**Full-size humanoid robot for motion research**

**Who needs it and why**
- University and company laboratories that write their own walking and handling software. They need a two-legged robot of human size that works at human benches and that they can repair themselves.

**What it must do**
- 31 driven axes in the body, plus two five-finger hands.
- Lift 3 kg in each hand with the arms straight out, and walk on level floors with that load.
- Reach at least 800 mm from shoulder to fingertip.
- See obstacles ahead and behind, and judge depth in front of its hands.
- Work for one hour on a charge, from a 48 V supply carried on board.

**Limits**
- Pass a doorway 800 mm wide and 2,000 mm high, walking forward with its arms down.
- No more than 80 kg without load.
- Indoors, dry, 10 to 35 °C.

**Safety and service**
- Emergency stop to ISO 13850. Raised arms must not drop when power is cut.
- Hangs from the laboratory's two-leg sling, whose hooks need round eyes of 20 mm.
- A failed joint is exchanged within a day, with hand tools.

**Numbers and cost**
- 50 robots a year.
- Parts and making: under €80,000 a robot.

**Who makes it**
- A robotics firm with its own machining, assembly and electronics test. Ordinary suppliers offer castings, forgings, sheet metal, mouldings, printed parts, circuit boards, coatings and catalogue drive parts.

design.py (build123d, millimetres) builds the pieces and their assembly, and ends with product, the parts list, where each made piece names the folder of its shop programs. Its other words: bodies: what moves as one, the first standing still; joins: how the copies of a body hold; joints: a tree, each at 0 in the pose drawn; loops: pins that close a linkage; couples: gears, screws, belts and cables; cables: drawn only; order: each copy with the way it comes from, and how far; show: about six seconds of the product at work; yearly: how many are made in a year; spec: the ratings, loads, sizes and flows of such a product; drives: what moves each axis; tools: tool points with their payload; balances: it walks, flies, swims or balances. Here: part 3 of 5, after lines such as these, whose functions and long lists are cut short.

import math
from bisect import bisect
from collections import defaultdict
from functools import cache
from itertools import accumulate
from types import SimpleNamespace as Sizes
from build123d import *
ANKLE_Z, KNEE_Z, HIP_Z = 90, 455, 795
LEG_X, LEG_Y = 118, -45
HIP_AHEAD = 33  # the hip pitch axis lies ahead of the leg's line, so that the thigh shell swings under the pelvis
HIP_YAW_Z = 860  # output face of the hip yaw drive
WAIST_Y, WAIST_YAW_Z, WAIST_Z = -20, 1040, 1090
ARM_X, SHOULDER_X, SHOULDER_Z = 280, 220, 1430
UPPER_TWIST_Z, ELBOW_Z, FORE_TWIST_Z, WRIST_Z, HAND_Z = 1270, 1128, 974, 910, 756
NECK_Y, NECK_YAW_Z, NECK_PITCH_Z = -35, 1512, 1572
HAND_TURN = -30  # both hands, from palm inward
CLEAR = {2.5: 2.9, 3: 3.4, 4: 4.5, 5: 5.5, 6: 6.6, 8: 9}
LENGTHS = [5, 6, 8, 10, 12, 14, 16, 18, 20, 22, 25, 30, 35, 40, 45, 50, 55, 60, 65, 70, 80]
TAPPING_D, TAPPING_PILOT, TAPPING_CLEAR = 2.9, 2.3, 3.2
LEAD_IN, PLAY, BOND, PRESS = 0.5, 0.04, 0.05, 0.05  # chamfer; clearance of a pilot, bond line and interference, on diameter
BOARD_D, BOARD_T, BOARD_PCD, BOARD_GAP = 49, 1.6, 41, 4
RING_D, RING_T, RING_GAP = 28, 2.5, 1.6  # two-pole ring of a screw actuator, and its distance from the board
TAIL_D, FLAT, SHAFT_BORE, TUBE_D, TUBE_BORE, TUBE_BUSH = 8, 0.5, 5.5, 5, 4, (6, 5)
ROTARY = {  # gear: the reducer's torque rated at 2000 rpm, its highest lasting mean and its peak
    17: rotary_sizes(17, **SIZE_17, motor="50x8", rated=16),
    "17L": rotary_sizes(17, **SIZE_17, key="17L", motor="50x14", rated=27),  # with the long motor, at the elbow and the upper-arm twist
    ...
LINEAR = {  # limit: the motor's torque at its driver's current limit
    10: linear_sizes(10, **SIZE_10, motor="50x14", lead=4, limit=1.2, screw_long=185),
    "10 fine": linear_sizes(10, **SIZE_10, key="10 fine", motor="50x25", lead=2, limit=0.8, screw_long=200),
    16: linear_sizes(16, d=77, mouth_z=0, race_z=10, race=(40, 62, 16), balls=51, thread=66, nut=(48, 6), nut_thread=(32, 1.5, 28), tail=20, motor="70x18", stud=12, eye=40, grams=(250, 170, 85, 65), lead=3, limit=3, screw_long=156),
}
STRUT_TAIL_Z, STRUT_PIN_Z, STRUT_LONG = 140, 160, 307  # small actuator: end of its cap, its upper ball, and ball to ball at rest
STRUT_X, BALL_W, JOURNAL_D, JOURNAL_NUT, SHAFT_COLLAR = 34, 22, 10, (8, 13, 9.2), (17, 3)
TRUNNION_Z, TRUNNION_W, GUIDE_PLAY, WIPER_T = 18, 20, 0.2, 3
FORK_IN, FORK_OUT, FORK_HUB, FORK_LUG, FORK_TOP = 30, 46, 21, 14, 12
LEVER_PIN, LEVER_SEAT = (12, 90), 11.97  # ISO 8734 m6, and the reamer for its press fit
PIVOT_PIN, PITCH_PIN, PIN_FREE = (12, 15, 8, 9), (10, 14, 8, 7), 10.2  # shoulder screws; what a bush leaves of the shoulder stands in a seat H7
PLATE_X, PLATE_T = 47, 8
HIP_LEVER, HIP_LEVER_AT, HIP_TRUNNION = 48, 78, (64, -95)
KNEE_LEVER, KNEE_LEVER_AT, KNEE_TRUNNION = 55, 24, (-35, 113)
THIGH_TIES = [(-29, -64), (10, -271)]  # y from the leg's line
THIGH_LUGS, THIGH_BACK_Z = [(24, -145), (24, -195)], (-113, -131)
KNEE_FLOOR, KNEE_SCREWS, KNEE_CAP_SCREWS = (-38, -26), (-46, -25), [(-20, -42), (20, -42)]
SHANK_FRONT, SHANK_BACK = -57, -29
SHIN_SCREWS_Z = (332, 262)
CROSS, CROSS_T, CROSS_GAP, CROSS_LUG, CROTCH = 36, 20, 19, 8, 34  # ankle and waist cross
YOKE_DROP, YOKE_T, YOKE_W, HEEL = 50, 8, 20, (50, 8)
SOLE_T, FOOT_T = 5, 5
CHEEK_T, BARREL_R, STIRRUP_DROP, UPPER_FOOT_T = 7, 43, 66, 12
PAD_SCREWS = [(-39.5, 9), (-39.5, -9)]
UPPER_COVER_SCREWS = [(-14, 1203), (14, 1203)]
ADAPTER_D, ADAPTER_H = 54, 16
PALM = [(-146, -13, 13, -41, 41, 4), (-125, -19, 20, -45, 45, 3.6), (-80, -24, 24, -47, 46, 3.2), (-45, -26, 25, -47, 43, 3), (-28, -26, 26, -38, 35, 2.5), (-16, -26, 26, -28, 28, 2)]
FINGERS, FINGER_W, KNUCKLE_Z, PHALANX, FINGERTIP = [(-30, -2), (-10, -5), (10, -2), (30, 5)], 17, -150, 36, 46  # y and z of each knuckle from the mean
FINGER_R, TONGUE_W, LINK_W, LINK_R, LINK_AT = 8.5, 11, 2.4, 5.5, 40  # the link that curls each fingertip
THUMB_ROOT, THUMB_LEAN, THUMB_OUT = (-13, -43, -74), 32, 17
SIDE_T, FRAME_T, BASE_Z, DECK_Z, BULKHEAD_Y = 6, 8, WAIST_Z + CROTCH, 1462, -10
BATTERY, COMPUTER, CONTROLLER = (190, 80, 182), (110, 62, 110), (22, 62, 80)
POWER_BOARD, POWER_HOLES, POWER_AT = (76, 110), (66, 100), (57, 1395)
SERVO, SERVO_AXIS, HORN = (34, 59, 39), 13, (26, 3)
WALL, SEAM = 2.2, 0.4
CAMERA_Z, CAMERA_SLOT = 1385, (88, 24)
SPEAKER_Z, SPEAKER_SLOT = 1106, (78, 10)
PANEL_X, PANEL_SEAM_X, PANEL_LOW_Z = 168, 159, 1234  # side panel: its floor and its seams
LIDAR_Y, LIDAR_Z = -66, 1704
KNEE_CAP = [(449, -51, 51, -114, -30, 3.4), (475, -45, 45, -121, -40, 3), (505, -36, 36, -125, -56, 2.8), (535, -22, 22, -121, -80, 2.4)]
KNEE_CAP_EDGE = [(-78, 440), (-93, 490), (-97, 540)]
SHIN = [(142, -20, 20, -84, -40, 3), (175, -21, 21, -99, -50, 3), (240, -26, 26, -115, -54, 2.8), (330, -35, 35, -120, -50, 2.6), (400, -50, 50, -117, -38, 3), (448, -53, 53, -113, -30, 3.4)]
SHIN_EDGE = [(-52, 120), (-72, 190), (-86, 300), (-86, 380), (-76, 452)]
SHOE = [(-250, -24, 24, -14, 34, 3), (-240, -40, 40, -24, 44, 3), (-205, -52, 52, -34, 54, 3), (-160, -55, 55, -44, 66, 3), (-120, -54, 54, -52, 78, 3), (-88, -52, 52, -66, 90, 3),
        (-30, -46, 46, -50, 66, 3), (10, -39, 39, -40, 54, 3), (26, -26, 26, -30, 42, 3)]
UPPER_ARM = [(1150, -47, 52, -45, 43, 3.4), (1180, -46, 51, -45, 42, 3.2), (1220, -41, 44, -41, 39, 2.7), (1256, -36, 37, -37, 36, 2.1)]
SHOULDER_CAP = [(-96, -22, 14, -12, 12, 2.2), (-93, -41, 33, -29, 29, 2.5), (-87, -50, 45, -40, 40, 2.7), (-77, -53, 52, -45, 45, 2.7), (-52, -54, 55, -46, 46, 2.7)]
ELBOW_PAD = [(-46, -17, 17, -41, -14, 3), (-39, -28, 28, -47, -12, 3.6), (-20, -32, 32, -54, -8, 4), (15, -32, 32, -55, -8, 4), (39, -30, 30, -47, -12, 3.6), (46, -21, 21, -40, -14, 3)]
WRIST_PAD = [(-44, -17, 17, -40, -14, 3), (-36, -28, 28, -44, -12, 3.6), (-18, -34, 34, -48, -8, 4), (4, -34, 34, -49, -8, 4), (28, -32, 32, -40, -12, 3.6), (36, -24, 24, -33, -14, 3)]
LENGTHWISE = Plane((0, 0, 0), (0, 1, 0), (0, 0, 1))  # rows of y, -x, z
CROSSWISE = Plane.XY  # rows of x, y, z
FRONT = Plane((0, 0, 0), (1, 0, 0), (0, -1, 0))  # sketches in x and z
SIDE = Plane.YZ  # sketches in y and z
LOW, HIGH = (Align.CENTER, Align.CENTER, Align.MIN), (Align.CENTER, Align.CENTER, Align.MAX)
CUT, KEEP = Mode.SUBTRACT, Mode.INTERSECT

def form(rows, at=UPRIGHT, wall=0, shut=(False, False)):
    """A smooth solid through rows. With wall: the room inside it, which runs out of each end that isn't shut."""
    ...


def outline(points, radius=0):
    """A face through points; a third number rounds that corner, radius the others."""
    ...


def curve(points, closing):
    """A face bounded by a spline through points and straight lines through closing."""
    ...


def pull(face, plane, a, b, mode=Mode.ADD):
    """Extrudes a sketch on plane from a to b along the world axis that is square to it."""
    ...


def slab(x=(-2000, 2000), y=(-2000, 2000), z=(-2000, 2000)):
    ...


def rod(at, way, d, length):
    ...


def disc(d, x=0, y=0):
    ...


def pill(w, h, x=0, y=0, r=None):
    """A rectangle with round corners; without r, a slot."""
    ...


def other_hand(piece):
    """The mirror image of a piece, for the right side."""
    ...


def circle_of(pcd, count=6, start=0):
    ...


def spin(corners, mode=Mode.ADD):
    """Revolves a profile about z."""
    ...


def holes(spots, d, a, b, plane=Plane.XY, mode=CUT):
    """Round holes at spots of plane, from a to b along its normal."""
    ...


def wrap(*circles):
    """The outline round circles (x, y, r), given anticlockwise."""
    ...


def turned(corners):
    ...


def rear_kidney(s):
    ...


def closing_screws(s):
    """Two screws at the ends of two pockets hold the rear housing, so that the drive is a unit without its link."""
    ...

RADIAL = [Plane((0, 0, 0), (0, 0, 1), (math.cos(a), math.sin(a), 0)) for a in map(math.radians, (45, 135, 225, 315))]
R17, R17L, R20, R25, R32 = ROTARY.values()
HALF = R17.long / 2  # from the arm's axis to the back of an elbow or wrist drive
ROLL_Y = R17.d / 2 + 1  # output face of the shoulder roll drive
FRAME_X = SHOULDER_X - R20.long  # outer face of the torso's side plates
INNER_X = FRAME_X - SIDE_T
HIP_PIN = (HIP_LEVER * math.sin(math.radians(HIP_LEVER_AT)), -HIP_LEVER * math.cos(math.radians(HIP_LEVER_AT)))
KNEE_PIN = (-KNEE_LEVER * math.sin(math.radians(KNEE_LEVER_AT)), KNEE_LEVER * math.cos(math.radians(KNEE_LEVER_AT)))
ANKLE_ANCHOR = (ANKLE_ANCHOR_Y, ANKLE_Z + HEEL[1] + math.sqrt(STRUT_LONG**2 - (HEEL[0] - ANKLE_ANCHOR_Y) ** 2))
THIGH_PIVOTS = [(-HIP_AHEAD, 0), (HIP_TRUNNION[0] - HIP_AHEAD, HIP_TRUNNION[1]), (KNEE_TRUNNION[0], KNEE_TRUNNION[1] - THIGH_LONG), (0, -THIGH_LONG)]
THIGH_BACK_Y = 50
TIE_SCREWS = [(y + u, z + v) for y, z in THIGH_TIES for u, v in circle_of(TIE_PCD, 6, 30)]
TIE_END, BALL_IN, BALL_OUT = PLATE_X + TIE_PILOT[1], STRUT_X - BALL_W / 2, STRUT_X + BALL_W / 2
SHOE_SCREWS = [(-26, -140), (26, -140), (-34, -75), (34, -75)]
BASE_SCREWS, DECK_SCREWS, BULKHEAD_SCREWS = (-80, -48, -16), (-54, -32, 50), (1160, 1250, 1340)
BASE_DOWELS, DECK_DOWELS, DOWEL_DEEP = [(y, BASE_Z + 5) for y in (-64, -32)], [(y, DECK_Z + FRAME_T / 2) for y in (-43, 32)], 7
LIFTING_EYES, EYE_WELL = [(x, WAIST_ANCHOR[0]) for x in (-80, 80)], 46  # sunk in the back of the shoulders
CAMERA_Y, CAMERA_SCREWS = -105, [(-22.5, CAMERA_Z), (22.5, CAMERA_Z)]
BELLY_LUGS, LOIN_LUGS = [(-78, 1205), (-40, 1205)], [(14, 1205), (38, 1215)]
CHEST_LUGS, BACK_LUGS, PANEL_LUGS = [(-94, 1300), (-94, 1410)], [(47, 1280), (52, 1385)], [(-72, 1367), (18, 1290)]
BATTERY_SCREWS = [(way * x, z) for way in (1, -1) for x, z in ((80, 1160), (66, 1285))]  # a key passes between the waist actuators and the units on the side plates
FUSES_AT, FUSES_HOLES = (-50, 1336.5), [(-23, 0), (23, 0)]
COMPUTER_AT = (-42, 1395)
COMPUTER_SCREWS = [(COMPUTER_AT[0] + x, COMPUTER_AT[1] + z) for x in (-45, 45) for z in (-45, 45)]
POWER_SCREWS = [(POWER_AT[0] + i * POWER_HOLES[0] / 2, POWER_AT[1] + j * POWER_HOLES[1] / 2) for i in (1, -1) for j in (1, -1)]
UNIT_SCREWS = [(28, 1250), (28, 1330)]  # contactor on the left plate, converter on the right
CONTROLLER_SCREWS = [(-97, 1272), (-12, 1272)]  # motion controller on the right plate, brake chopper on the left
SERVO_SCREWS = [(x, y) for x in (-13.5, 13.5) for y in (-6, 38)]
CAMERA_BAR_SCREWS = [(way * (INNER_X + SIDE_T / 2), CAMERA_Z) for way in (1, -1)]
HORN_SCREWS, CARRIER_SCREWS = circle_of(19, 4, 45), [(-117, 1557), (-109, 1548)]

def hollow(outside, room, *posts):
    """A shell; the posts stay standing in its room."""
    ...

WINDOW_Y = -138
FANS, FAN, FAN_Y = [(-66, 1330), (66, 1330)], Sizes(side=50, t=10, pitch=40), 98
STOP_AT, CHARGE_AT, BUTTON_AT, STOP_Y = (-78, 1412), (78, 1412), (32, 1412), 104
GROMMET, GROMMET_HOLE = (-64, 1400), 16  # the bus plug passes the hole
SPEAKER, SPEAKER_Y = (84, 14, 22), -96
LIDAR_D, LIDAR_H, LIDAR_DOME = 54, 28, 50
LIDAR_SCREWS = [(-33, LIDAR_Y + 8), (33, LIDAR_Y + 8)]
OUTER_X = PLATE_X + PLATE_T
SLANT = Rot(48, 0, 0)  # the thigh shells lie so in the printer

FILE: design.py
@cache
def make_knee_cap():
    floor = KNEE_Z + KNEE_FLOOR[1]
    with BuildPart() as part:
        hollow(form(KNEE_CAP), form(KNEE_CAP, wall=WALL, shut=(False, True)), slab((-27, 27), (-200, LEG_Y - 52), (400, KNEE_CAP[0][0] + 6)))
        pull(curve(KNEE_CAP_EDGE, [(50, 540), (50, 440)]), SIDE, -99, 99, CUT)
        pull(outline([(LEG_Y - 58, floor), (LEG_Y - 42, KNEE_Z + 56), (0, KNEE_Z + 56), (0, floor)]), SIDE, -FORK_OUT - 0.6, FORK_OUT + 0.6, CUT)  # the knee fork
        for x, y in KNEE_CAP_SCREWS:
            pull(outline([(LEG_Y - 57, floor), (LEG_Y + y + 6, floor), (LEG_Y + y + 6, floor + 3), (LEG_Y - 53, floor + 3), (LEG_Y - 53, floor + 23), (LEG_Y - 57, floor + 23)]), SIDE, x - 6.5, x + 6.5)
        holes([(x, LEG_Y + y) for x, y in KNEE_CAP_SCREWS], CLEAR[4], floor, floor + 3)
    return part.part


@cache
def make_shin_cover():
    spots = [(0, z) for z in SHIN_SCREWS_Z]
    with BuildPart() as part:
        hollow(form(SHIN), form(SHIN, wall=WALL), *(rod((0, LEG_Y + SHANK_FRONT, z), (0, -1, 0), 10, 40) for z in SHIN_SCREWS_Z))
        pull(curve(SHIN_EDGE, [(50, 452), (50, 120)]), SIDE, -99, 99, CUT)
        add(slab((-FORK_OUT - 0.6, FORK_OUT + 0.6), (LEG_Y - 57.6, 0), (KNEE_Z + KNEE_FLOOR[0] - 0.6, 500)), mode=CUT)
        holes(spots, TAPPING_PILOT, -LEG_Y - SHANK_FRONT, -LEG_Y - SHANK_FRONT + 9, FRONT)
    return part.part


@cache
def make_shoe():
    spots, plate = [(x, LEG_Y + y) for x, y in SHOE_SCREWS], SOLE_T + FOOT_T
    with BuildPart() as part:
        hollow(form(SHOE, LENGTHWISE), form(SHOE, LENGTHWISE, WALL, (True, True)), *(rod((x, y, -99), (0, 0, 1), 8, 300) for x, y in spots))
        add(slab(z=(plate, 200)), mode=KEEP)
        pull(disc(80, 0, LEG_Y), Plane.XY, 0, 200, CUT)
        pull(outline([(-92, 96), (-70, 52, 20), (40, 44), (40, 96)]), SIDE, -99, 99, CUT)
        holes(spots, TAPPING_PILOT, plate, plate + 10)
    return part.part


@cache
def make_upper_arm_cover_left():  # its origin on the floor under the arm
    z = UPPER_COVER_SCREWS[0][1]
    with BuildPart() as part:
        hollow(form(UPPER_ARM), form(UPPER_ARM, wall=WALL), slab((HALF - 10, 99), (-99, 99), (z - 5, z + 5)))
        pull(outline([(25.5, 1270), (25.5, 1248), (HALF - 1.8, z + 13), (HALF, z + 6), (HALF, 1100), (99, 1100), (99, 1270)]), FRONT, -99, 99, CUT)
        pull(outline([(-70, 1213), (-30, 1190), (22, 1190), (60, 1170), (60, 1100), (-70, 1100)]), SIDE, -99, 99, CUT)  # the forearm folds in here
        pull(wrap((0, 1228, 9), (-32, 1180, 0), (32, 1180, 0)), SIDE, -99, -20, CUT)
        add(slab((HALF - 10, 99), (-17, 17), (z + 5, 1270)), mode=CUT)
        pull(pill(11, 24, -8, 1254), FRONT, -99, 0, CUT)  # cable way
        holes(UPPER_COVER_SCREWS, TAPPING_PILOT, HALF - 9, HALF, SIDE)
    return part.part


def pad(rows):
    with BuildPart() as part:
        add(form(rows))
        add(slab(y=(-99, -24)), mode=KEEP)
        pull(wrap(*((y, z, 3.3) for y, z in PAD_SCREWS)), SIDE, -HALF, -20)
        holes([(0, 0)], R17.d + 0.6, -99, 99, SIDE)
        pull(wrap((0, 0, R17.d / 2 + 0.4), (-HALF, 24.5, 0), (-HALF, -24.5, 0)), Plane.XY, -99, -37.5, CUT)
        holes(PAD_SCREWS, TAPPING_PILOT, -HALF, 10 - HALF, SIDE)
    return part.part


@cache
def make_elbow_pad_left():
    return pad(ELBOW_PAD)


@cache
def make_wrist_pad_left():
    return pad(WRIST_PAD)


PLUG_PLAY = 0.2  # lids and caps are bonded with silicone


@cache
def make_shoulder_cap_left():  # its origin where the shoulder's axes cross
    face = ROLL_Y - R20.long - CHEEK_T
    with BuildPart() as part:
        hollow(form(SHOULDER_CAP, LENGTHWISE), form(SHOULDER_CAP, LENGTHWISE, WALL, (True, False)), rod((0, -120, 0), (0, 1, 0), R20.spigot + 1.6, 120 + face).cut(rod((0, -121, 0), (0, 1, 0), R20.spigot - 5, 99)))
        holes([(0, 0)], R20.spigot - PLUG_PLAY, -face - 4, -face + 1, FRONT, Mode.ADD)
        holes([(0, 0)], R20.spigot - 4, -face - 5, -face + 2, FRONT)
        add([slab((-99, -38), (face - 0.5, 0), (-33, 33)), slab((-99, -43), (-40, 0)), slab((-11, 11), (face + 3, 0), (-99, -30)), slab((-4, 4), (face - 10.5, 0), (-99, -20))], mode=CUT)
    return part.part


GUARD_D, GUARD_RIB, GUARD_T, GUARD_AT = 56, 5, 2, 25


@cache
def make_shoulder_guard():  # a ring with crossed ribs on the outer side of the roll drive, whose axis is y
    with BuildPart() as part:
        pull(disc(GUARD_D) - disc(GUARD_D - 2 * GUARD_RIB), Plane.XY, 0, R20.d)
        for turn in (45, 135):
            pull(Rot(0, 0, turn) * pill(GUARD_D - GUARD_RIB, GUARD_RIB, r=0), Plane.XY, 0, R20.d)
        pull(disc(R20.d + 2 * GUARD_T) - disc(R20.d + BOND), FRONT, -GUARD_D, GUARD_D, KEEP)
    return part.part


@cache
def make_drive_lid():  # closes the back of an elbow or wrist drive
    with BuildPart() as part:
        spin([(0, -2.4), (25, -2.4), (25, -4.5), ((R17.spigot - PLUG_PLAY) / 2, -4.5, LEAD_IN), ((R17.spigot - PLUG_PLAY) / 2, 0), (24, 0), (24, -1), (0, -1)])
        for turn in (45, 135):
            pull(Rot(0, 0, turn) * pill(50, 5, r=0), Plane.XY, -1, 0)
    return part.part


@cache
def make_twist_lid():  # closes the back of a twist drive, inside the foot of its stirrup
    r, plug, top = R17.spigot / 2 - 0.5, (R17.room - PLUG_PLAY) / 2, 16
    return turned([(0, top - 1.2), (plug - 1.2, top - 1.2), (plug - 1.2, 0.2), (plug, 0.2, 0.3), (plug, 1.5), (r, 1.5), (r, 3), (plug, 4), (plug, top, LEAD_IN), (0, top)])


def make_upper_arm_cover_right():
    return other_hand(make_upper_arm_cover_left())


def make_elbow_pad_right():
    return other_hand(make_elbow_pad_left())


def make_wrist_pad_right():
    return other_hand(make_wrist_pad_left())


def make_shoulder_cap_right():
    return other_hand(make_shoulder_cap_left())


# ======== Bought units, drawn from outside


LINK_PIN = (LINK_R * math.cos(math.radians(LINK_AT)), -LINK_R * math.sin(math.radians(LINK_AT)))


def knuckle(at, neck, pin=LINK_PIN):
    """A slotted tongue about at's y axis, with the pins of a finger segment and of its link; its neck goes along at's z."""
    r, w = FINGER_R - 0.3, TONGUE_W / 2 - 0.1
    side = wrap((0, 0, r), (math.copysign(r, neck), neck, 0), (-math.copysign(r, neck), neck, 0))
    tongue = Solid.extrude(Pos(0, -w, 0) * (FRONT * side), (0, 2 * w, 0)) + rod((0, -FINGER_W / 2, 0), (0, 1, 0), 4, FINGER_W)
    tongue -= slab(y=(-LINK_W / 2 - 0.1, LINK_W / 2 + 0.1), z=(-FINGER_R, FINGER_R))
    add(at * (tongue + rod((pin[0], -w, pin[1]), (0, 1, 0), 2, 2 * w)))


BACK_PLATE = [(20, -38, 30, -134, -40, 5), (27.5, -37, 29, -133, -41, 5), (30, -32, 24, -128, -46, 5)]
THUMB_AT = Pos(THUMB_OUT, 0, -FINGER_R - 3) * Rot(0, -THUMB_LEAN, 0)  # the thumb's knuckle on its base


@cache
def make_palm_left():  # its origin on the hand twist drive's flange
    x, y, z = THUMB_ROOT
    with BuildPart() as palm:
        add(form(PALM))
        holes([(0, 0)], 46 - PLAY, -ADAPTER_H - 1, -ADAPTER_H + 7.5, mode=Mode.ADD)
        add(slab(x=(BACK_PLATE[0][0] + 3, 99), z=(-140, -38)), mode=CUT)
        for finger_y, lift in FINGERS:
            add(slab(y=(finger_y - 10, finger_y + 10 + 9 * (finger_y > 20)), z=(-200, KNUCKLE_Z + lift + FINGER_R + 1)), mode=CUT)
        add(slab(y=(-60, FINGERS[0][0]), z=(-200, KNUCKLE_Z + FINGERS[0][1] + FINGER_R + 1)), mode=CUT)
        for finger_y, lift in FINGERS:
            knuckle(Pos(0, finger_y, KNUCKLE_Z + lift), FINGER_R + 4)
        add(slab((-60, x + 10), (-99, y + 10), (z - 26, z + 10)), mode=CUT)
        holes([(x, y)], 18, z + 10, z + 22, mode=Mode.ADD)
        holes([(x, y)], 5, z + 2, z + 10, mode=Mode.ADD)
        holes([(x, y)], 8, z, z + 2, mode=Mode.ADD)
        for plane in RADIAL:
            holes([(4 - ADAPTER_H, 0)], 3, 15, 23, plane)
    return palm.part


@cache
def make_hand_plate_left():
    with BuildPart() as plate:
        add(form(BACK_PLATE, CROSSWISE))
        add(slab(x=(BACK_PLATE[0][0] + 3, 99)), mode=KEEP)
    return plate.part


def make_palm_right():
    return other_hand(make_palm_left())


def make_hand_plate_right():
    return other_hand(make_hand_plate_left())


@cache
def make_thumb_base():  # swings about z
    with BuildPart() as base:
        pull(wrap((0, 0, 8), (THUMB_OUT - 3, 0, 7.5)), Plane.XY, -2.4, 9.9)
        knuckle(THUMB_AT, FINGER_R + 5)
        add(THUMB_AT * (slab((-20, 20), (-20, 20), (-20, FINGER_R + 0.3)) - slab(y=(-TONGUE_W / 2 + 0.1, TONGUE_W / 2 - 0.1)) - rod((0, -9, 0), (0, 1, 0), 4, 18)), mode=CUT)
        holes([(0, 0)], 5.1, 2, 10)
        holes([(0, 0)], 8.1, -0.1, 2.1)
    return base.part


@cache
def make_phalanx():  # its knuckle on y; it curls toward -x
    with BuildPart() as part:
        pull(pill(2 * FINGER_R, PHALANX + 2 * FINGER_R, 0, -PHALANX / 2), FRONT, -FINGER_W / 2, FINGER_W / 2)
        pull(pill(2 * FINGER_R + 0.2, FINGER_W + 0.2, r=3), Plane.XY, -99, 99, KEEP)
        for a, b in ((-FINGER_R - 0.5, 20), (-99, FINGER_R + 0.5 - PHALANX)):
            add(slab(y=(-TONGUE_W / 2, TONGUE_W / 2), z=(a, b)), mode=CUT)
        add(slab((1.3 - FINGER_R, FINGER_R - 1.3), (-LINK_W / 2 - 0.1, LINK_W / 2 + 0.1)), mode=CUT)
        holes([(0, 0), (0, -PHALANX)], 4.1, -FINGER_W, FINGER_W, FRONT)
    return part.part


@cache
def make_fingertip():
    low = -FINGER_R - 0.6
    with BuildPart() as tip:
        add(form([(-FINGERTIP, -9, -4, -3, 3, 2), (3 - FINGERTIP, -12, -0.5, -6.2, 6.2, 2.4), (12 - FINGERTIP, -11.5, 4, -7.8, 7.8, 3), (-23, -8.5, 8.2, -8.2, 8.2, 3.6), (low, -8.5, 8.5, -8.5, 8.5, 4)]))
        add(slab(z=(-24, -23)) - slab((-6, 6), (-6, 6)), mode=CUT)
        knuckle(Location(), low - 1, (-LINK_PIN[0], LINK_PIN[1]))
    return tip.part


@cache
def make_finger_link():
    ends = [LINK_PIN, (-LINK_PIN[0], LINK_PIN[1] - PHALANX)]
    with BuildPart() as link:
        pull(wrap(*((x, z, 1.6) for x, z in ends)), FRONT, -LINK_W / 2, LINK_W / 2)
        holes(ends, 2.06, -LINK_W, LINK_W, FRONT)
    return link.part


@cache
def make_servo_case():  # its origin on its back, under the horn
    w, long, high = SERVO
    with BuildPart() as case:
        pull(pill(w, long, 0, long / 2 - SERVO_AXIS, 3), Plane.XY, 0, high)
        spin([(0, high - 12), (7.05, high - 12), (7.05, high - 8), (5.05, high - 8), (5.05, high - 3.1), (HORN[0] / 2 - 0.9, high - 3.1), (HORN[0] / 2 - 0.9, high), (0, high)], CUT)
        holes(SERVO_SCREWS, 2.5, 0, 7)
    return case.part


@cache
def make_servo_horn():
    high, top = SERVO[2], SERVO[2] + HORN[1]
    with BuildPart() as horn:
        spin([(0, high - 11.9), (7, high - 11.9), (7, high - 8.1), (5, high - 8.1), (5, high - 3), (HORN[0] / 2 - 1, high - 3), (HORN[0] / 2 - 1, high + 0.3), (HORN[0] / 2, high + 0.3), (HORN[0] / 2, top), (4, top), (4, top + 2, 0.3), (0, top + 2)])
        holes(HORN_SCREWS, 2.5, top - 5, top)
    return horn.part


@cache
def make_lidar():
    with BuildPart() as lidar:
        Cylinder(LIDAR_D / 2, LIDAR_H, align=LOW)
        Sphere(LIDAR_DOME / 2, arc_size2=0, align=HIGH)
        pull(pill(76, 11, 0, 8), Plane.XY, 2, 5)
        holes([(x, y - LIDAR_Y) for x, y in LIDAR_SCREWS], TAPPING_CLEAR, 2, 5)
    return lidar.part


@cache
def make_depth_camera():  # its back on z = 0
    with BuildPart() as camera:
        pull(pill(90, 25), Plane.XY, 0, 25)
        holes([(-32, 0), (-18, 0), (14, 0), (32, 0)], 8, 24, 25)
        holes([(x, 0) for x, _ in CAMERA_SCREWS], 3, 0, 4)
    return camera.part


def unit(size, screws, thread, r=6):
    """A case that stands on z = 0, with tapped holes underneath."""
    pull(pill(size[0], size[1], r=r), Plane.XY, 0, size[2])
    holes(screws, thread, 0, 2 * thread)


def about(spots, centre):
    return [(u - centre[0], v - centre[1]) for u, v in spots]


BATTERY_AT, UNIT_AT, CONTROLLER_AT = (0, BASE_Z + 10 + BATTERY[2] / 2), (28, 1290), (-54.5, 1272)
UNIT_HOLES = about(UNIT_SCREWS, UNIT_AT)


@cache
def make_battery():
    with BuildPart() as pack:
        unit((BATTERY[0], BATTERY[2], BATTERY[1]), about(BATTERY_SCREWS, BATTERY_AT), 5)
        for x in (-28, 28):
            pull(pill(24, 14, x, 1304 - BATTERY_AT[1], 2), Plane.XY, -17, 0)  # angled plugs
    return pack.part


@cache
def make_computer():
    with BuildPart() as computer:
        unit((COMPUTER[0], COMPUTER[2], COMPUTER[1]), about(COMPUTER_SCREWS, COMPUTER_AT), 4)
        for k in range(-5, 6):
            add(slab((9 * k - 2.5, 9 * k + 2.5), z=(COMPUTER[1] - 22, 99)), mode=CUT)
    return computer.part


@cache
def make_contactor():
    with BuildPart() as contactor:
        unit((40, 94, 12), UNIT_HOLES, 4, 4)
        pull(pill(38, 38, 0, -18, 12), Plane.XY, 12, 36)
        pull(pill(22, 30, 0, 26, 3), Plane.XY, 12, 30)  # fuse holder
    return contactor.part


@cache
def make_converter():
    with BuildPart() as converter:
        unit((44, 98, 30), UNIT_HOLES, 4, 4)
        for k in range(-2, 3):
            add(slab((8 * k - 2, 8 * k + 2), z=(22, 99)), mode=CUT)
    return converter.part


def eared(size, screws):
    """A case between two ears, for M3 screws."""
    pull(pill(size[0], size[1], r=3), Plane.XY, 0, size[2])
    pull(wrap(*((x, y, 4.5) for x, y in screws)), Plane.XY, 0, 3)
    holes(screws, CLEAR[3], 0, 3)


IMU_HOLES = [(0, -19), (0, 19)]


@cache
def make_controller():
    with BuildPart() as controller:
        eared((CONTROLLER[1], CONTROLLER[2], CONTROLLER[0]), about(CONTROLLER_SCREWS, CONTROLLER_AT))
    return controller.part


@cache
def make_brake_chopper():
    with BuildPart() as chopper:
        eared((CONTROLLER[1], CONTROLLER[2], CONTROLLER[0]), about(CONTROLLER_SCREWS, CONTROLLER_AT))
        for k in range(-3, 4):
            add(slab((8 * k - 2, 8 * k + 2), z=(CONTROLLER[0] - 6, 99)), mode=CUT)
    return chopper.part


@cache
def make_fuse_holder():
    with BuildPart() as holder:
        eared((36, 13, 14), FUSES_HOLES)
    return holder.part


@cache
def make_inertial_sensor():
    with BuildPart() as sensor:
        eared((30, 30, 13), IMU_HOLES)
    return sensor.part


@cache
def make_speaker():
    with BuildPart() as speaker:
        pull(pill(SPEAKER[0], SPEAKER[2], r=4), Plane.XY, -SPEAKER[1], 0)
        pull(pill(SPEAKER[0] - 12, SPEAKER[2] - 8), Plane.XY, -1, 0, CUT)
    return speaker.part


FAN_HOLES = circle_of(FAN.pitch * math.sqrt(2), 4, 45)


@cache
def make_fan():  # the wheel is drawn as part of its frame
    with BuildPart() as fan:
        pull(pill(FAN.side, FAN.side, r=4) - disc(FAN.side - 2.5), Plane.XY, 0, FAN.t)
        Cylinder(11, FAN.t, align=LOW)
        for turn in (0, 90):
            pull(Rot(0, 0, turn) * pill(FAN.side - 1, 2.5, r=0), Plane.XY, 0, 1.5)
        for k in range(7):
            add(Rot(0, 0, 360 * k / 7) * Pos(16, 0, 5.5) * Rot(32, 0, 0) * slab((-7, 6.5), (-5, 5), (-0.4, 0.4)))
        holes(FAN_HOLES, 3.4, 0, FAN.t)
    return fan.part

@cache
def make_stop_button():  # the panel's front on z = 0; the head is drawn as part of its body
    return turned([(0, -13), (11, -13), (11, 0), (14.75, 0), (14.75, 11, 1), (9, 11), (9, 20), (15, 20, 1), (15, 30), (12, 36), (6, 39), (0, 39)])


@cache
def make_charging_socket():  # the panel's front on z = 0
    return turned([(0, -14), (8, -14), (8, 0), (9.5, 0), (9.5, 2), (8, 2), (8, 7), (6.3, 7), (6.3, -2), (0, -2)])


def make_power_button():  # the panel's front on z = 0; the button is drawn as part of its body
    with BuildPart() as button:
        spin([(0, -26), (7, -26), (7, -15), (8, -15), (8, 0), (9, 0), (9, 2, 0.8), (6, 2), (6, 2.3), (0, 2.3)])
        for x in (-4, 0, 4):
            pull(pill(0.5, 2.8, x, 0, 0), Plane.XY, -33, -26)
    return button.part


def panel_nut():  # M16 x 1
    with BuildPart() as nut:
        pull(Face(Wire.make_polygon(circle_of(21))), Plane.XY, -6, -3)
        holes([(0, 0)], 16, -6, -3)
    return nut.part


def make_grommet():  # the panel's front on z = 0
    r = GROMMET_HOLE / 2
    return turned([(3, 1.5), (3, -WALL - 1.5), (r + 1.5, -WALL - 1.5, 0.6), (r + 1.5, -WALL), (r, -WALL), (r, 0), (r + 1.5, 0), (r + 1.5, 1.5, 0.6)])


def make_stop_contacts():  # fixing ring and two contact blocks
    with BuildPart() as contacts:
        spin([(11, -3), (14.5, -3), (14.5, -19), (0, -19), (0, -14), (11, -14)])
        pull(pill(20, 38, r=1), Plane.XY, -47, -19)
    return contacts.part


@cache
def make_power_board():
    with BuildPart() as board:
        pull(pill(*POWER_BOARD, r=3), Plane.XY, 0, BOARD_T)
        holes(about(POWER_SCREWS, POWER_AT), 3.2, 0, BOARD_T)
    return board.part

# ======== Layout: where each copy goes, what it moves with, and when it is fitted

PLACES, BODIES = defaultdict(list), defaultdict(list, pelvis=[])
JOINS, JOINTS, LOOPS, COUPLES, DRIVES, TOOLS = [], [], [], [], [], []
X, Y, Z = Vector(1, 0, 0), Vector(0, 1, 0), Vector(0, 0, 1)
OVER, SIN60 = Rot(180, 0, 0), math.sqrt(3) / 2
SIDES = {"left": 1, "right": -1}


def frame(origin, z, x):
    return Plane(origin, x_dir=x, z_dir=z).location


def point(at, x=0, y=0, z=0):
    return (at * Pos(x, y, z)).position


def along(at, x=0, y=0, z=1):
    return point(at, x, y, z) - at.position


def xyz(vector):
    return [round(v, 5) + 0 for v in vector]


def copy_of(piece, body, at):
    PLACES[piece].append(at)
    BODIES[body].append(f"{piece}-{len(PLACES[piece])}")
    return BODIES[body][-1]


def joint(name, on, moves, at, axis, span=None, kind="hinge", **more):
    JOINTS.append({"name": name, "type": kind, "on": on, "moves": moves, "at": xyz(at), "axis": xyz(axis), **({"range": span} if span else {}), **more})


def drive(name, by, rated, peak, speed, **more):
    DRIVES.append({"joint": name, "by": by, "rated": rated, "peak": peak, "speed": speed, **more})


class Steps(list):
    """A group that is built aside. Each move leads from a copy's place outward."""

    def put(self, copies, *moves):
        way = {"path": [xyz(m) for m in moves]} if len(moves) > 1 else {"from": xyz(moves[0].normalized()), "travel": round(moves[0].length, 1)} if moves else {}
        self.append({"put": copies, **way})
        return copies

    def fit(self, piece, body, at, *moves, join=None):
        (copy,) = self.put([copy_of(piece, body, at)], *moves)
        if join:
            JOINS.append([copy, *join])
        return copy

    def fit_group(self, name, steps, *moves):
        self.append({"group": name, "steps": list(steps)})
        self.put([f"@{name}"], *moves)

    def fit_bearing(self, piece, outer, inner, at, *moves):
        return self.put([copy_of(f"{piece} outer ring", outer, at), copy_of(f"{piece} inner ring", inner, at)], *moves)

    def screws(self, d, length, body, face, spots=((0, 0),), z=0, kind="Screw"):
        piece = f"{kind} {d}x{length}" if kind == "Tapping screw" else f"{kind} M{d}x{length}"
        return self.put([copy_of(piece, body, face * Pos(x, y, z)) for x, y in spots], along(face) * (length + 1))

    def screws_at(self, d, length, body, way, points, kind="Screw"):
        """Screws whose heads bear at points and face that way."""
        face = Plane((0, 0, 0), z_dir=way)
        local = [face.to_local_coords(Vector(p)) for p in points]
        return self.screws(d, length, body, face.location, [(p.X, p.Y) for p in local], local[0].Z, kind)


def longest(room):
    return max(n for n in LENGTHS if n <= room)


MOTOR_AT = {}  # each drive's frame and the body that carries its board
SLOT_GROMMETS = ("Blind slot grommet", "Slot grommet", "Twin slot grommet")


def rotary_drive(name, s, origin, inward, notch, pin, housed, turned_by, span, axis, carried=False, leads=(1, 1)):
    """One rotary drive and its joint. inward leads from its output face into it; carried: its housing rides on the link that moves; leads: the cables in each notch."""
    at, out, spun, size, steps = frame(origin, inward, notch), frame(origin, inward, pin), f"{name} rotor", s.size, Steps()
    up = along(at)
    gear = steps.fit(f"Gear housing {size}", housed, at)
    steps.fit_bearing(f"Roller bearing {size}", housed, turned_by, at * Pos(0, 0, s.flange_t), up * -20)
    flange = steps.fit(f"Flange {size}", turned_by, out, up * -30)
    steps.fit(f"Clamp disc {size}", turned_by, out, up * 60)
    cup = steps.fit(f"Flexspline {size}", turned_by, out * Pos(0, 0, s.cup_z), up * 60)
    steps.screws(s.boss_screw, s.boss_long, turned_by, out, circle_of(s.boss_pcd, s.boss_n), s.cup_z + s.boss_t)
    steps.fit(f"Circular spline {size}", housed, at * Pos(0, 0, s.spline_z), up * 30)
    steps.screws(s.spline_screw, s.spline_long, housed, at, circle_of(s.spline_pcd, s.spline_n), s.spline_z + s.spline_t)

    motor, shaft = Steps(), Steps()
    housing = motor.fit(f"Motor housing {s.key}", housed, at)
    motor.fit_bearing(f"Bearing {s.bearing}", housed, spun, at * Pos(0, 0, s.wall_z + 1), up * 40)
    coils = motor.fit(f"Stator {s.motor}", housed, at * Pos(0, 0, s.stack_z), up * 30, join=(housing, "glue"))
    spindle = shaft.fit(f"Rotor shaft {s.key}", spun, at)
    shaft.fit("Tube bush", spun, at * Pos(0, 0, s.shaft_end - TUBE_BUSH[1]), up * 10, join=(spindle, "press"))
    magnets = shaft.fit(f"Rotor {s.motor}", spun, at * Pos(0, 0, s.stack_z), up * 50, join=(spindle, "glue"))
    motor.fit_group(f"{name} shaft", shaft, up * 60)
    plug = motor.fit(f"Wave generator {size}", spun, at * Pos(0, 0, s.spline_z), up * -25, join=(spindle, "glue"))  # the flat drives it, and retaining compound takes up the play
    steps.fit_group(f"{name} motor", motor, up * 30)

    front = steps.fit(f"Front ring {size}", housed, at, up * -20)
    steps.fit(f"Lip seal {s.flange_d}", housed, at * Pos(0, 0, s.flange_t - 4), up * -15, join=(front, "press"))
    steps.screws(s.tie, s.tie_long, housed, at * OVER, circle_of(s.tie_pcd, 6, 30), 4 - s.flange_t)
    steps.fit_bearing("Bearing 688", housed, spun, at * Pos(0, 0, s.coil_z), up * 25)
    rear = steps.fit(f"Rear housing {size}", housed, at * Pos(0, 0, s.long - ROTARY[size].long), up * 30)
    steps.screws(2.5, 6, housed, at, closing_screws(s), rear_kidney(s).floor)
    if s.brake:
        steps.put([copy_of(piece, body, at * Pos(0, 0, s.floor_z)) for piece, body in (("Brake body", housed), ("Brake disc", spun))], up * 25)
    steps.fit(f"Magnet ring {TAIL_D}", spun, at * Pos(0, 0, s.ring_z[0]), up * 15, join=(spindle, "press"))
    posts = circle_of(BOARD_PCD, 2, 90)
    steps.put([copy_of("Board spacer", housed, at * Pos(x, y, s.board_z - BOARD_GAP)) for x, y in posts], up * 15)
    steps.fit("Driver board", housed, at * Pos(0, 0, s.board_z), up * 15)
    steps.screws(2.5, 18 if s.brake else 10, housed, at, posts, s.board_z + BOARD_T)
    tube = steps.fit(f"Encoder tube {s.key}", turned_by, out, up * s.long, join=(flange, "glue"))
    steps.fit(f"Magnet ring {TUBE_D}", turned_by, out * Pos(0, 0, s.ring_z[1]), up * 10, join=(tube, "press"))
    grommets = steps.put([copy_of(SLOT_GROMMETS[count], housed, at * Rot(0, 0, turn) * Pos(s.body / 2, 0, s.long)) for turn, count in zip((0, 180), leads)], up * 12)
    JOINS.extend([grommet, rear, "glue"] for grommet in grommets)
    steps.fit(f"Dowel {s.dowel}x{longest(s.flange_t + 3.5)}", turned_by, out * Pos(s.out_pcd / 2, 0, -4), up * -12, join=(flange, "press"))

    joint(name, *((turned_by, housed) if carried else (housed, turned_by)), at.position, axis, span)
    joint(spun, housed, spun, point(at, z=s.stack_z), axis)
    COUPLES.append({"follows": spun, "drive": name, "ratio": s.ratio if carried else -s.ratio, "between": [plug, cup], "unit": True})
    drive(name, [coils, magnets], s.rated, s.peak, round(6 * s.m.rpm / s.ratio), brake=s.brake)
    MOTOR_AT[name] = (at, housed, s)
    return Sizes(name=f"{name} drive", steps=steps, at=at, out=out, s=s, housed=housed, turned_by=turned_by, gear=gear, rear=rear)


def screw_back(steps, d, grip=None):
    """The screws through a link and a drive's rear housing."""
    steps.screws(d.s.back, d.s.back_long, d.housed, d.at, circle_of(d.s.back_pcd, 6, 30), d.s.long + (grip or d.s.back))


def screw_flange(steps, d, grip=None):
    """The screws through a link into a drive's flange."""
    grip = grip or d.s.grip
    steps.screws(d.s.out, longest(grip + d.s.flange_t - 0.5), d.turned_by, d.out * OVER, circle_of(d.s.out_pcd, 6, 30), grip)


def screw_actuator(name, s, base, lever, pivot, pin, stroke):
    """One screw actuator from pivot on the base link to pin on the lever link."""
    up, size, rod_body, spun, steps = (pivot - pin).normalized(), s.size, f"{name} rod", f"{name} rotor", Steps()
    small = size == 10
    at = frame(pivot - up * (STRUT_PIN_Z if small else TRUNNION_Z), up, X)
    housing = steps.fit(f"Actuator housing {s.key}", name, at)
    coils = steps.fit(f"Stator {s.motor}", name, at * Pos(0, 0, s.stack_z), up * 60, join=(housing, "glue"))
    core, eye = Steps(), frame(pin, up, X)
    quill = core.fit(f"Actuator sleeve {s.key}", spun, at)
    magnets = core.fit(f"Rotor {s.motor}", spun, at * Pos(0, 0, s.stack_z), up * 40, join=(quill, "glue"))
    core.fit_bearing(f"Thrust bearing {size}", name, spun, at * Pos(0, 0, s.race_z), up * -20)
    nut, screw = core.put([copy_of(f"Roller nut {s.key}", spun, at * Pos(0, 0, s.race_z)), copy_of(f"Roller screw {s.key}", rod_body, eye * Pos(0, 0, s.eye))], up * -150)
    steps.fit_group(f"{name} core", core, up * -150)
    nose = steps.fit(f"Actuator nose {size}", name, at, up * -180)
    guide = steps.fit(f"Guide bush {size}", name, at, up * -140, join=(nose, "press"))
    steps.fit(f"Wiper {size}", name, at * Pos(0, 0, -5), up * -140, join=(guide, "glue"))
    steps.fit(f"Magnet ring {s.tail}", spun, at * Pos(0, 0, s.board_z - RING_GAP - RING_T), up * 90, join=(quill, "glue"))

    lid, posts = Steps(), circle_of(BOARD_PCD, 2, 90)
    lid.fit(f"Actuator cap {s.key}", name, at)
    lid.put([copy_of("Board spacer", name, at * Pos(x, y, s.cap_z - BOARD_GAP)) for x, y in posts], up * -10)
    lid.fit("Actuator board", name, at * Pos(0, 0, s.board_z), up * -20)
    lid.screws(2.5, 10, name, at * OVER, posts, -s.board_z)
    steps.fit_group(f"{name} cap", lid, up * 90)
    for plane in RADIAL:
        steps.screws(3, 8, name, at * plane.location, [(s.cap_z + 3.5, 0)], s.d / 2, "Button screw")

    if small:
        steps.put([copy_of("Rod end 8", rod_body, eye), copy_of("Rod end 8 ball", lever, Pos(pin))], up * -20)
        steps.put([copy_of("Tail end", name, frame(pivot, -up, X)), copy_of("Tail end ball", base, Pos(pivot))], up * 20)
        joint(f"{name} swivel", base, name, pivot, up, [-10, 10], "ball")
    else:
        steps.fit("Rod end 12", rod_body, eye, up * -20)
        joint(f"{name} trunnion", base, name, pivot, X, [-23, 20])
    joint(f"{name} stroke", name, rod_body, at.position, -up, stroke, "slide")
    joint(spun, name, spun, point(at, z=s.stack_z), up)
    LOOPS.append({"between": [rod_body, lever], "at": xyz(pin), **({"type": "ball"} if small else {"axis": xyz(X)})})
    # The rotor drives the screw, and the screw the joint; listed from the joint backward
    COUPLES.append({"follows": spun, "drive": f"{name} stroke", "ratio": 360 / s.lead, "between": [nut, screw], "unit": True})
    MOTOR_AT[name] = (at, name, s)
    return Sizes(name=name, steps=steps, at=at, motor=[coils, magnets], s=s, up=up)


def fit_struts(steps, name, s, base, lever, x, upper, lower, stroke):
    """Slides a pair of actuators onto the journals of two cross shafts."""
    # Both motors drive each axis, and the rating is that of the middle pose
    for k, way, axis, other, arm in ((1, 1, "pitch", "roll", HEEL[0]), (2, -1, "roll", "pitch", STRUT_X)):
        strut = screw_actuator(f"{name} actuator {k}", s, base, lever, Vector(x + way * STRUT_X, *upper), Vector(x + way * STRUT_X, *lower), stroke)
        steps.fit_group(strut.name, strut.steps, X * (33 * way), Y * 90)
        steps.put([copy_of("Nut M8", body, frame((x + way * BALL_OUT, *spot), X * way, Y)) for body, spot in ((base, upper), (lever, lower))], X * (11 * way))
        drive(f"{name} {axis}", strut.motor, round(2 * s.rated * arm / 1000), round(2 * s.peak * arm / 1000), round(math.degrees(s.speed / arm)), **{"with": f"{name} {other}"})


def lever_arm(pin, trunnion, angle):
    """How far an actuator's line passes from its joint's axis at that angle of the joint."""
    pin, trunnion = Vector(*pin).rotate(Axis.Z, angle), Vector(*trunnion)
    return pin.cross(trunnion).length / (trunnion - pin).length


def fit_yoke(steps, name, centre, yoke_body):
    """Fits a yoke with its cross shaft, and with the cross on its roll pin."""
    yoke, group, body = Steps(), Steps(), f"{name} cross"
    fit_cross_shaft(yoke, yoke.fit("Cross yoke", yoke_body, Pos(centre)), yoke_body, centre + (0, *HEEL))
    cross = group.fit("Cross", body, Pos(centre))
    for way in (Y, -Y):
        group.fit("Bush 10", body, frame(centre + way * (CROSS / 2 - 0.05), way, X), way * 10, join=(cross, "press"))
    yoke.fit_group(body, group, Z * 30)
    yoke.fit("Roll pin", yoke_body, frame(centre + Y * (CROSS_GAP - 46.2), -Y, X), Y * -65)
    steps.fit_group(f"{name} yoke", yoke, Z * 50)


def fit_cross_bushes(steps, link, body, centre):
    for way in (X, -X):
        steps.fit("Bush 10", body, frame(centre + way * CROSS_GAP, -way, Y), way * -10, Z * -30, join=(link, "press"))


def fit_pitch_pins(steps, name, centre):
    for way in (X, -X):
        steps.fit("Pitch pin", f"{name} cross", frame(centre + way * (CROSS / 2 + PIN_FREE), way, Y), way * 25)


def fit_cross_shaft(steps, link, body, at):
    steps.fit("Cross shaft", body, frame(at, X, Y), X * 70, join=(link, "press"))


def fit_lever(steps, fork_copy, body, actuator, pin):
    """Pins an actuator's rod end between the cheeks of a fork."""
    steps.fit_group(actuator.name, actuator.steps, actuator.up * 90)
    steps.fit("Lever pin", body, frame(pin - X * LEVER_PIN[1] / 2, X, Y), X * 95, join=(fork_copy, "press"))


def build_leg(side):
    k, steps = SIDES[side], Steps()
    x = k * LEG_X
    top, hip = Vector(x, LEG_Y, HIP_Z), Vector(x, LEG_Y - HIP_AHEAD, HIP_Z)
    knee, ankle, floor = Vector(x, LEG_Y, KNEE_Z), Vector(x, LEG_Y, ANKLE_Z), Vector(x, LEG_Y, 0)
    bracket, fork_body, thigh_body, shank, foot, skin = f"{side} hip bracket", f"{side} hip fork", f"{side} thigh", f"{side} shank", f"{side} foot", Pos(x, 0, 0)
    yaw = rotary_drive(f"{side} hip yaw", R25, (x, LEG_Y, HIP_YAW_Z), Z, Vector(-k * SIN60, -0.5, 0), X, bracket, fork_body, [-45, 45], Z * k, leads=(0, 0))
    steps.fit_group(yaw.name, yaw.steps)
    hip_fork = steps.fit("Hip fork", fork_body, Pos(hip), Z * -10)
    screw_flange(steps, yaw)
    joint(f"{side} hip pitch", fork_body, thigh_body, hip, -X, [-30, 110])
    joint(f"{side} knee", thigh_body, shank, knee, X, [0, 145])
    joint(f"{side} ankle pitch", shank, f"{side} ankle cross", ankle, X, [-20, 45])
    joint(f"{side} ankle roll", f"{side} ankle cross", foot, ankle, Y * k, [-30, 30])
    big = LINEAR[16]
    hip_ram = screw_actuator(f"{side} hip actuator", big, thigh_body, fork_body, hip + (0, *HIP_TRUNNION), hip + (0, *HIP_PIN), [-19, 74])
    knee_ram = screw_actuator(f"{side} knee actuator", big, thigh_body, shank, knee + (0, *KNEE_TRUNNION), knee + (0, *KNEE_PIN), [-0.5, 106])
    # The hip's rating holds from -8 to 60 degrees and the knee's from 30 to 90; fully bent they give 36 and 43 N m rated, 85 and 103 N m at peak
    for name, ram, lever in (("hip pitch", hip_ram, lever_arm(HIP_PIN, HIP_TRUNNION, 60)), ("knee", knee_ram, lever_arm(KNEE_PIN, KNEE_TRUNNION, 90))):
        drive(f"{side} {name}", ram.motor, round(big.rated * lever / 1000), round(big.peak * lever / 1000), round(math.degrees(big.speed / lever)))
    fit_lever(steps, hip_fork, fork_body, hip_ram, hip + (0, *HIP_PIN))

    low, sole = Steps(), Steps()
    plate = sole.fit("Foot", foot, Pos(floor))
    sole.fit("Shoe", foot, skin, Z * 60)
    sole.screws_at(TAPPING_D, 9.5, foot, -Z, [floor + (u, v, SOLE_T + 3) for u, v in SHOE_SCREWS], "Tapping screw")
    sole.fit("Sole", foot, Pos(floor), Z * -10, join=(plate, "glue"))
    sole.fit("Dowel 5x12", foot, Pos(ankle + (*circle_of(R25.out_pcd, 1, 30)[0], -YOKE_DROP - 7)), Z * 30, join=(plate, "press"))
    fit_yoke(sole, f"{side} ankle", ankle, foot)
    sole.screws(5, 16, foot, Pos(ankle), circle_of(R25.out_pcd), YOKE_T - YOKE_DROP)
    bone = low.fit("Shank", shank, Pos(floor))
    fit_cross_bushes(low, bone, shank, ankle)
    fit_cross_shaft(low, bone, shank, floor + (0, *ANKLE_ANCHOR))
    knee_fork = low.fit("Knee fork", shank, Pos(knee), Z * 10)
    low.screws(8, 25, shank, Pos(knee), [(0, y) for y in KNEE_SCREWS], KNEE_FLOOR[1])
    low.fit("Knee cap", shank, skin, Y * -80)
    low.screws(4, 12, shank, Pos(knee), KNEE_CAP_SCREWS, KNEE_FLOOR[1] + 3)
    low.fit("Shin cover", shank, skin, Y * -80)
    low.screws_at(TAPPING_D, 35, shank, Y, [floor + (0, SHANK_BACK, z) for z in SHIN_SCREWS_Z], "Tapping screw")
    low.fit_group(foot, sole, Z * -40)
    fit_pitch_pins(low, f"{side} ankle", ankle)
    upper, lower = (LEG_Y + ANKLE_ANCHOR[0], ANKLE_ANCHOR[1]), (LEG_Y + HEEL[0], ANKLE_Z + HEEL[1])
    fit_struts(low, f"{side} ankle", LINEAR[10], shank, foot, x, upper, lower, [-49, 34])
    fit_lever(low, knee_fork, shank, knee_ram, knee + (0, *KNEE_PIN))

    for way in (X, -X):
        cheek = Steps()
        plate = cheek.fit("Thigh plate", thigh_body, Pos(top + X * (PLATE_X if way.X > 0 else -OUTER_X)))
        bushes = cheek.put([copy_of("Bush 12", thigh_body, frame(top + (way.X * PLATE_X, y, z), -way, Y)) for y, z in THIGH_PIVOTS], way * -12)
        JOINS.extend([bush, plate, "press"] for bush in bushes)
        steps.fit_group(f"{side} thigh plate {way.X:+.0f}", cheek, way * 30)
        if way.X > 0:
            steps.fit_group(shank, low, X * -120)
            steps.put([copy_of("Thigh tie", thigh_body, frame(top + (0, y, z), X, Y)) for y, z in THIGH_TIES], X * -110)
        steps.screws_at(5, 16, thigh_body, way, [top + (way.X * OUTER_X, y, z) for y, z in TIE_SCREWS])
        steps.put([copy_of("Pivot pin", body, frame(top + (way.X * (FORK_OUT + PIN_FREE), y, z), way, Y)) for (y, z), body in zip(THIGH_PIVOTS, (fork_body, hip_ram.name, knee_ram.name, shank))], way * 30)
    shell = Steps()
    front = shell.fit(f"Thigh front {side}", thigh_body, skin * SLANT.inverse())
    shell.fit(f"Hip rim {side}", thigh_body, skin, Y * -110, join=(front, "glue"))
    steps.fit_group(f"{side} thigh shell", shell, Y * -120)
    for way in (X, -X):
        steps.screws_at(4, 12, thigh_body, way, [top + (way.X * (OUTER_X + 4), y, z) for y, z in THIGH_LUGS])
    steps.fit(f"Thigh rear {side}", thigh_body, skin * SLANT.inverse(), Y * 100)
    steps.screws_at(3, 10, thigh_body, Y, [top + (way * (PLATE_X + PLATE_T / 2), THIGH_BACK_Y + 3, z) for z in THIGH_BACK_Z for way in (1, -1)])
    return steps, yaw


def build_finger(name, on, base, at, span, **more):
    """One finger of the bought hand: a servo turns its knuckle, and a link curls its tip."""
    axis, tip_at = along(at, 0, 1, 0), at * Pos(0, 0, -PHALANX)
    parts = [copy_of("Phalanx", name, at), copy_of("Fingertip", f"{name} tip", tip_at), copy_of("Finger link", f"{name} link", at)]
    joint(name, on, name, at.position, axis, span, **more)
    joint(f"{name} tip", name, f"{name} tip", tip_at.position, axis, [0, 85])
    joint(f"{name} link", on, f"{name} link", point(at, LINK_PIN[0], 0, LINK_PIN[1]), axis, [0, 85])
    LOOPS.append({"between": [f"{name} link", f"{name} tip"], "at": xyz(point(tip_at, -LINK_PIN[0], 0, LINK_PIN[1])), "axis": xyz(axis)})
    drive(name, [base, parts[0]], 0.8, 1.2, 260, brake=True)
    return parts


def build_hand(side, at):
    k, body, thumb = SIDES[side], f"{side} hand", f"{side} thumb base"
    handed = Rot(0, 0, 90 - 90 * k)
    parts = [palm := copy_of(f"Palm {side}", body, at), copy_of(f"Hand plate {side}", body, at)]
    for finger, (y, lift) in zip(("index", "middle", "ring", "little"), FINGERS):
        parts += build_finger(f"{side} {finger} finger", body, palm, at * Pos(0, y, KNUCKLE_Z + lift) * handed, [0, 80])
    root = at * Pos(k * THUMB_ROOT[0], *THUMB_ROOT[1:]) * Rot(0, 0, -90)
    parts.append(base := copy_of("Thumb base", thumb, root))
    joint(f"{side} thumb swing", body, thumb, root.position, Z * -k, [0, 80])
    drive(f"{side} thumb swing", [palm, base], 0.8, 1.2, 130, brake=True)
    parts += build_finger(f"{side} thumb", thumb, base, root * THUMB_AT, [0, 20], after={f"{side} thumb swing": 80})
    TOOLS.append({"on": palm, "at": xyz(point(at, -k * 40, 0, -120)), "payload_kg": 3})
    return parts


def twist_drive(name, s, origin, pin, housed, turned_by, span, axis, **more):
    """An upright drive of an arm, with its lid."""
    twist = rotary_drive(name, s, origin, Z, -Y, pin, housed, turned_by, span, axis, **more)
    twist.steps.fit("Twist lid", housed, twist.at * Pos(0, 0, s.long), Z * 10, join=(twist.rear, "glue"))
    return twist


def build_bend(steps, side, name, s, z, parent, body, twist_name, twisted, span, twist_span, pin):
    """An elbow or a wrist: its drive, its pad, and the stirrup that carries the next twist drive."""
    k, group = SIDES[side], Steps()
    centre, out = Vector(k * ARM_X, 0, z), X * k
    bend = rotary_drive(f"{side} {name}", s, centre + out * (s.long - HALF), -out, Vector(0, -SIN60, 0.5), -Z, body, parent, span, -X, carried=True)
    twist = twist_drive(f"{side} {twist_name}", R17, centre - Z * (STIRRUP_DROP + R17.long), pin, body, twisted, twist_span, Z * k, leads=(int(name == "elbow"), 1))
    stirrup = group.fit("Arm stirrup", body, frame(centre - Z * STIRRUP_DROP, Z, -out))
    group.fit_group(twist.name, twist.steps, Z * -20)
    screw_back(group, twist)
    group.fit_group(bend.name, bend.steps, out * 100)
    screw_back(group, bend)
    group.fit("Drive lid", body, frame(centre - out * (HALF + CHEEK_T), -out, Z), out * -10, join=(stirrup, "glue"))
    group.fit(f"{name.capitalize()} pad {side}", body, Pos(centre), Y * -40)
    group.screws_at(TAPPING_D, 16, body, -out, [centre + (-k * (HALF + CHEEK_T), y, lift) for y, lift in PAD_SCREWS], "Tapping screw")
    steps.fit_group(body, group, out * -5, Z * -100)
    screw_flange(steps, bend)
    return twist


def build_arm(steps, side, pitch):
    k, arm = SIDES[side], Steps()
    out, shoulder = X * k, Vector(k * ARM_X, 0, SHOULDER_Z)
    bracket, root, upper, elbow, forearm, wrist, hand = (f"{side} {n}" for n in ("shoulder bracket", "shoulder stirrup", "upper arm", "elbow stirrup", "forearm", "wrist stirrup", "hand"))
    angle = steps.fit("Shoulder bracket", bracket, frame((k * SHOULDER_X, 0, SHOULDER_Z), out, -Y), out * 10)
    screw_flange(steps, pitch)
    roll = rotary_drive(f"{side} shoulder roll", R20, shoulder + Y * ROLL_Y, -Y, -Z, Z, bracket, root, [-10, 130], Y * -k, leads=(1, 0))
    steps.fit_group(roll.name, roll.steps, Y * 130)
    screw_back(steps, roll)
    facing = out.rotate(Axis.Y, -k * GUARD_AT)
    steps.fit("Shoulder guard", bracket, frame(shoulder, facing, Y.cross(facing)), facing * 20, join=(roll.gear, "glue"))
    steps.fit(f"Shoulder cap {side}", bracket, Pos(shoulder), Y * -50, join=(angle, "glue"))

    twist = twist_drive(f"{side} upper-arm twist", R17L, (k * ARM_X, 0, UPPER_TWIST_Z), Y * -k, root, upper, [-135, 135], Z * k)
    arm.fit("Shoulder stirrup", root, frame((k * ARM_X, 0, UPPER_TWIST_Z + R17L.long), Z, Y))
    arm.fit_group(twist.name, twist.steps, Z * -20)
    screw_back(arm, twist)
    arm.fit("Upper arm", upper, frame((k * ARM_X, 0, UPPER_TWIST_Z), -Z, out), Z * -10)
    screw_flange(arm, twist, UPPER_FOOT_T)
    arm.fit(f"Upper arm cover {side}", upper, Pos(k * ARM_X, 0, 0), out * -100)
    arm.screws_at(TAPPING_D, 13, upper, out, [(k * (ARM_X + HALF + CHEEK_T), y, z) for y, z in UPPER_COVER_SCREWS], "Tapping screw")
    twist = build_bend(arm, side, "elbow", R17L, ELBOW_Z, upper, elbow, "forearm twist", forearm, [-60, 120], [-113, 113], Y * -k)
    arm.fit("Wrist hanger", forearm, frame((k * ARM_X, 0, FORE_TWIST_Z), -Z, out), Z * -10)
    screw_flange(arm, twist)
    at = Pos(k * ARM_X, 0, HAND_Z) * Rot(0, 0, HAND_TURN)
    twist = build_bend(arm, side, "wrist", R17, WRIST_Z, forearm, wrist, "hand twist", hand, [-92, 92], [-135, 135], along(at, 1, 0, 0))
    arm.fit("Hand adapter", hand, at * OVER, Z * -10)
    screw_flange(arm, twist)
    arm.put(build_hand(side, at), Z * -15)
    for plane in RADIAL:
        arm.screws(3, 10, hand, at * plane.location, [(4 - ADAPTER_H, 0)], ADAPTER_D / 2, "Button screw")
    steps.fit_group(f"{side} arm", arm, Y * 60)
    screw_flange(steps, roll)


def fit_servo(steps, name, on, moves, at, span, *moves_in):
    parts = steps.put([copy_of("Servo case", on, at), copy_of("Servo horn", moves, at)], *moves_in)
    joint(name, on, moves, point(at, z=SERVO[2]), along(at), span)
    drive(name, parts, 2, 8, 180)


def fit_dowels(steps, plate, spots):
    """The dowels in both edges of a plate of the torso, which locate the side plates."""
    for k in (1, -1):
        dowels = steps.put([copy_of("Dowel 4x12", "torso", frame((k * (INNER_X - DOWEL_DEEP), y, z), X * k, Y)) for y, z in spots], X * (12 * k))
        JOINS.extend([pin, plate, "press"] for pin in dowels)


def build_torso():
    steps, body, waist = Steps(), "torso", Vector(0, WAIST_Y, WAIST_Z)
    base = steps.fit("Torso base", body, Pos(0, WAIST_Y, 0))
    fit_cross_bushes(steps, base, body, waist)
    fit_dowels(steps, base, BASE_DOWELS)

    wall, front = Steps(), lambda at, y=BULKHEAD_Y: frame((at[0], y, at[1]), -Y, X)
    wall.fit("Torso bulkhead", body, Pos())
    for piece, at, d, length, spots in (("Battery", BATTERY_AT, 5, 16, BATTERY_SCREWS), ("Computer", COMPUTER_AT, 4, 14, COMPUTER_SCREWS)):
        wall.fit(piece, body, front(at), Y * -20)
        wall.screws_at(d, length, body, Y, [(x, BULKHEAD_Y + FRAME_T, z) for x, z in spots])
    wall.put([copy_of("Power board spacer", body, front(at)) for at in POWER_SCREWS], Y * -90)
    wall.fit("Power board", body, front(POWER_AT, BULKHEAD_Y - 6), Y * -90)
    wall.screws(3, 14, body, front((0, 0), BULKHEAD_Y - 6 - BOARD_T), POWER_SCREWS)
    wall.fit("Fuse holder", body, at := frame((FUSES_AT[0], BULKHEAD_Y + FRAME_T, FUSES_AT[1]), Y, X), Y * 10)
    wall.screws(3, 10, body, at, FUSES_HOLES, 3)
    steps.fit_group("bulkhead", wall, Z * 20)

    deck = Steps()
    fit_dowels(deck, deck.fit("Torso deck", body, Pos()), DECK_DOWELS)
    fit_servo(deck, "neck yaw", body, "neck", Pos(0, NECK_Y, DECK_Z + FRAME_T), [-70, 70], Z * 10)
    deck.screws_at(2.5, 14, body, -Z, [(x, NECK_Y + y, DECK_Z) for x, y in SERVO_SCREWS])
    steps.fit_group("deck", deck, Z * 20)

    pitch = {}
    for side, k in SIDES.items():
        flank, out = Steps(), X * k
        flank.fit("Torso side", body, Pos(INNER_X if k > 0 else -FRAME_X, 0, 0))
        pitch[side] = rotary_drive(f"{side} shoulder pitch", R20, (k * SHOULDER_X, 0, SHOULDER_Z), -out, -Y, Z * -k, body, f"{side} shoulder bracket", [-170, 170], -X)
        flank.fit_group(pitch[side].name, pitch[side].steps, out * 10)
        screw_back(flank, pitch[side], SIDE_T)
        flank.fit("Brake chopper" if k > 0 else "Motion controller", body, frame((k * FRAME_X, *CONTROLLER_AT), out, Y), out * 10)
        flank.screws_at(3, 8, body, out, [(k * (FRAME_X + 3), y, z) for y, z in CONTROLLER_SCREWS])
        steps.fit_group(f"{side} flank", flank, out * 60)
        steps.screws_at(5, 14, body, out, [(k * FRAME_X, y, BASE_Z + 5) for y in BASE_SCREWS])
        steps.screws_at(4, 14, body, out, [*((k * FRAME_X, y, DECK_Z + FRAME_T / 2) for y in DECK_SCREWS), *((k * FRAME_X, BULKHEAD_Y + FRAME_T / 2, z) for z in BULKHEAD_SCREWS)])

    eye = Steps()
    eye.fit("Camera bar", body, Pos())
    eye.fit("Depth camera", body, front((0, CAMERA_Z), CAMERA_Y - 5), Y * -10)
    eye.screws_at(3, 8, body, Y, [(x, CAMERA_Y, z) for x, z in CAMERA_SCREWS])
    steps.fit_group("camera", eye, Y * -20)
    steps.screws(3, 12, body, front((0, 0), CAMERA_Y - 5), CAMERA_BAR_SCREWS)
    return steps, pitch


def fit_torso_covers(steps):
    body = "torso"

    def side_screws(lugs, grip):
        for k in (1, -1):
            steps.screws_at(4, 8 if grip < 4 else 10, body, X * k, [(k * (FRAME_X + grip), y, z) for y, z in lugs])

    group = Steps()
    cover = group.fit("Belly", body, Pos())
    group.fit("Speaker", body, frame((0, SPEAKER_Y, SPEAKER_Z), -Y, X), Y * 90, join=(cover, "glue"))
    steps.fit_group("belly", group, Y * -140)
    side_screws(BELLY_LUGS, 3)
    steps.fit("Loin cover", body, Pos(), Y * 120)
    side_screws(LOIN_LUGS, 3)
    group = Steps()
    cover = group.fit("Chest", body, Pos())
    group.fit("Camera window", body, frame((0, WINDOW_Y, CAMERA_Z), Y, X), Y * 140, join=(cover, "glue"))
    group.fit("Collar front", body, Pos(), Z * 60, join=(cover, "glue"))
    steps.fit_group("chest", group, Y * -150)
    side_screws(CHEST_LUGS, 4)
    group, stop = Steps(), frame((STOP_AT[0], STOP_Y + 3, STOP_AT[1]), Y, X)
    cover = group.fit("Back cover", body, Pos())
    group.fit("Collar rear", body, Pos(), Z * 60, join=(cover, "glue"))
    for x, z in FANS:
        group.fit("Fan", body, at := frame((x, FAN_Y, z), -Y, X), Y * -120)
        group.screws(TAPPING_D, 16, body, at, FAN_HOLES, FAN.t, "Tapping screw")
    group.fit("Stop button", body, stop, Y * 30)
    group.fit("Stop contacts", body, stop, Y * -130)
    for piece, nut, (x, z) in (("Charging socket", "Socket nut", CHARGE_AT), ("Power button", "Button nut", BUTTON_AT)):
        group.fit(piece, body, at := frame((x, STOP_Y + 3, z), Y, X), Y * 45)
        group.fit(nut, body, at, Y * -130)
    steps.fit_group("back", group, Y * 140)
    side_screws(BACK_LUGS, 4)
    steps.put([copy_of("Lifting eye", body, Pos(x, y, DECK_Z + FRAME_T)) for x, y in LIFTING_EYES], Z * 60)
    for side, k in SIDES.items():
        steps.fit(f"Side panel {side}", body, Pos(), X * (120 * k))
        steps.fit("Grommet", body, frame((k * PANEL_X, *GROMMET), X * k, Z), X * (40 * k))
    side_screws(PANEL_LUGS, 3)
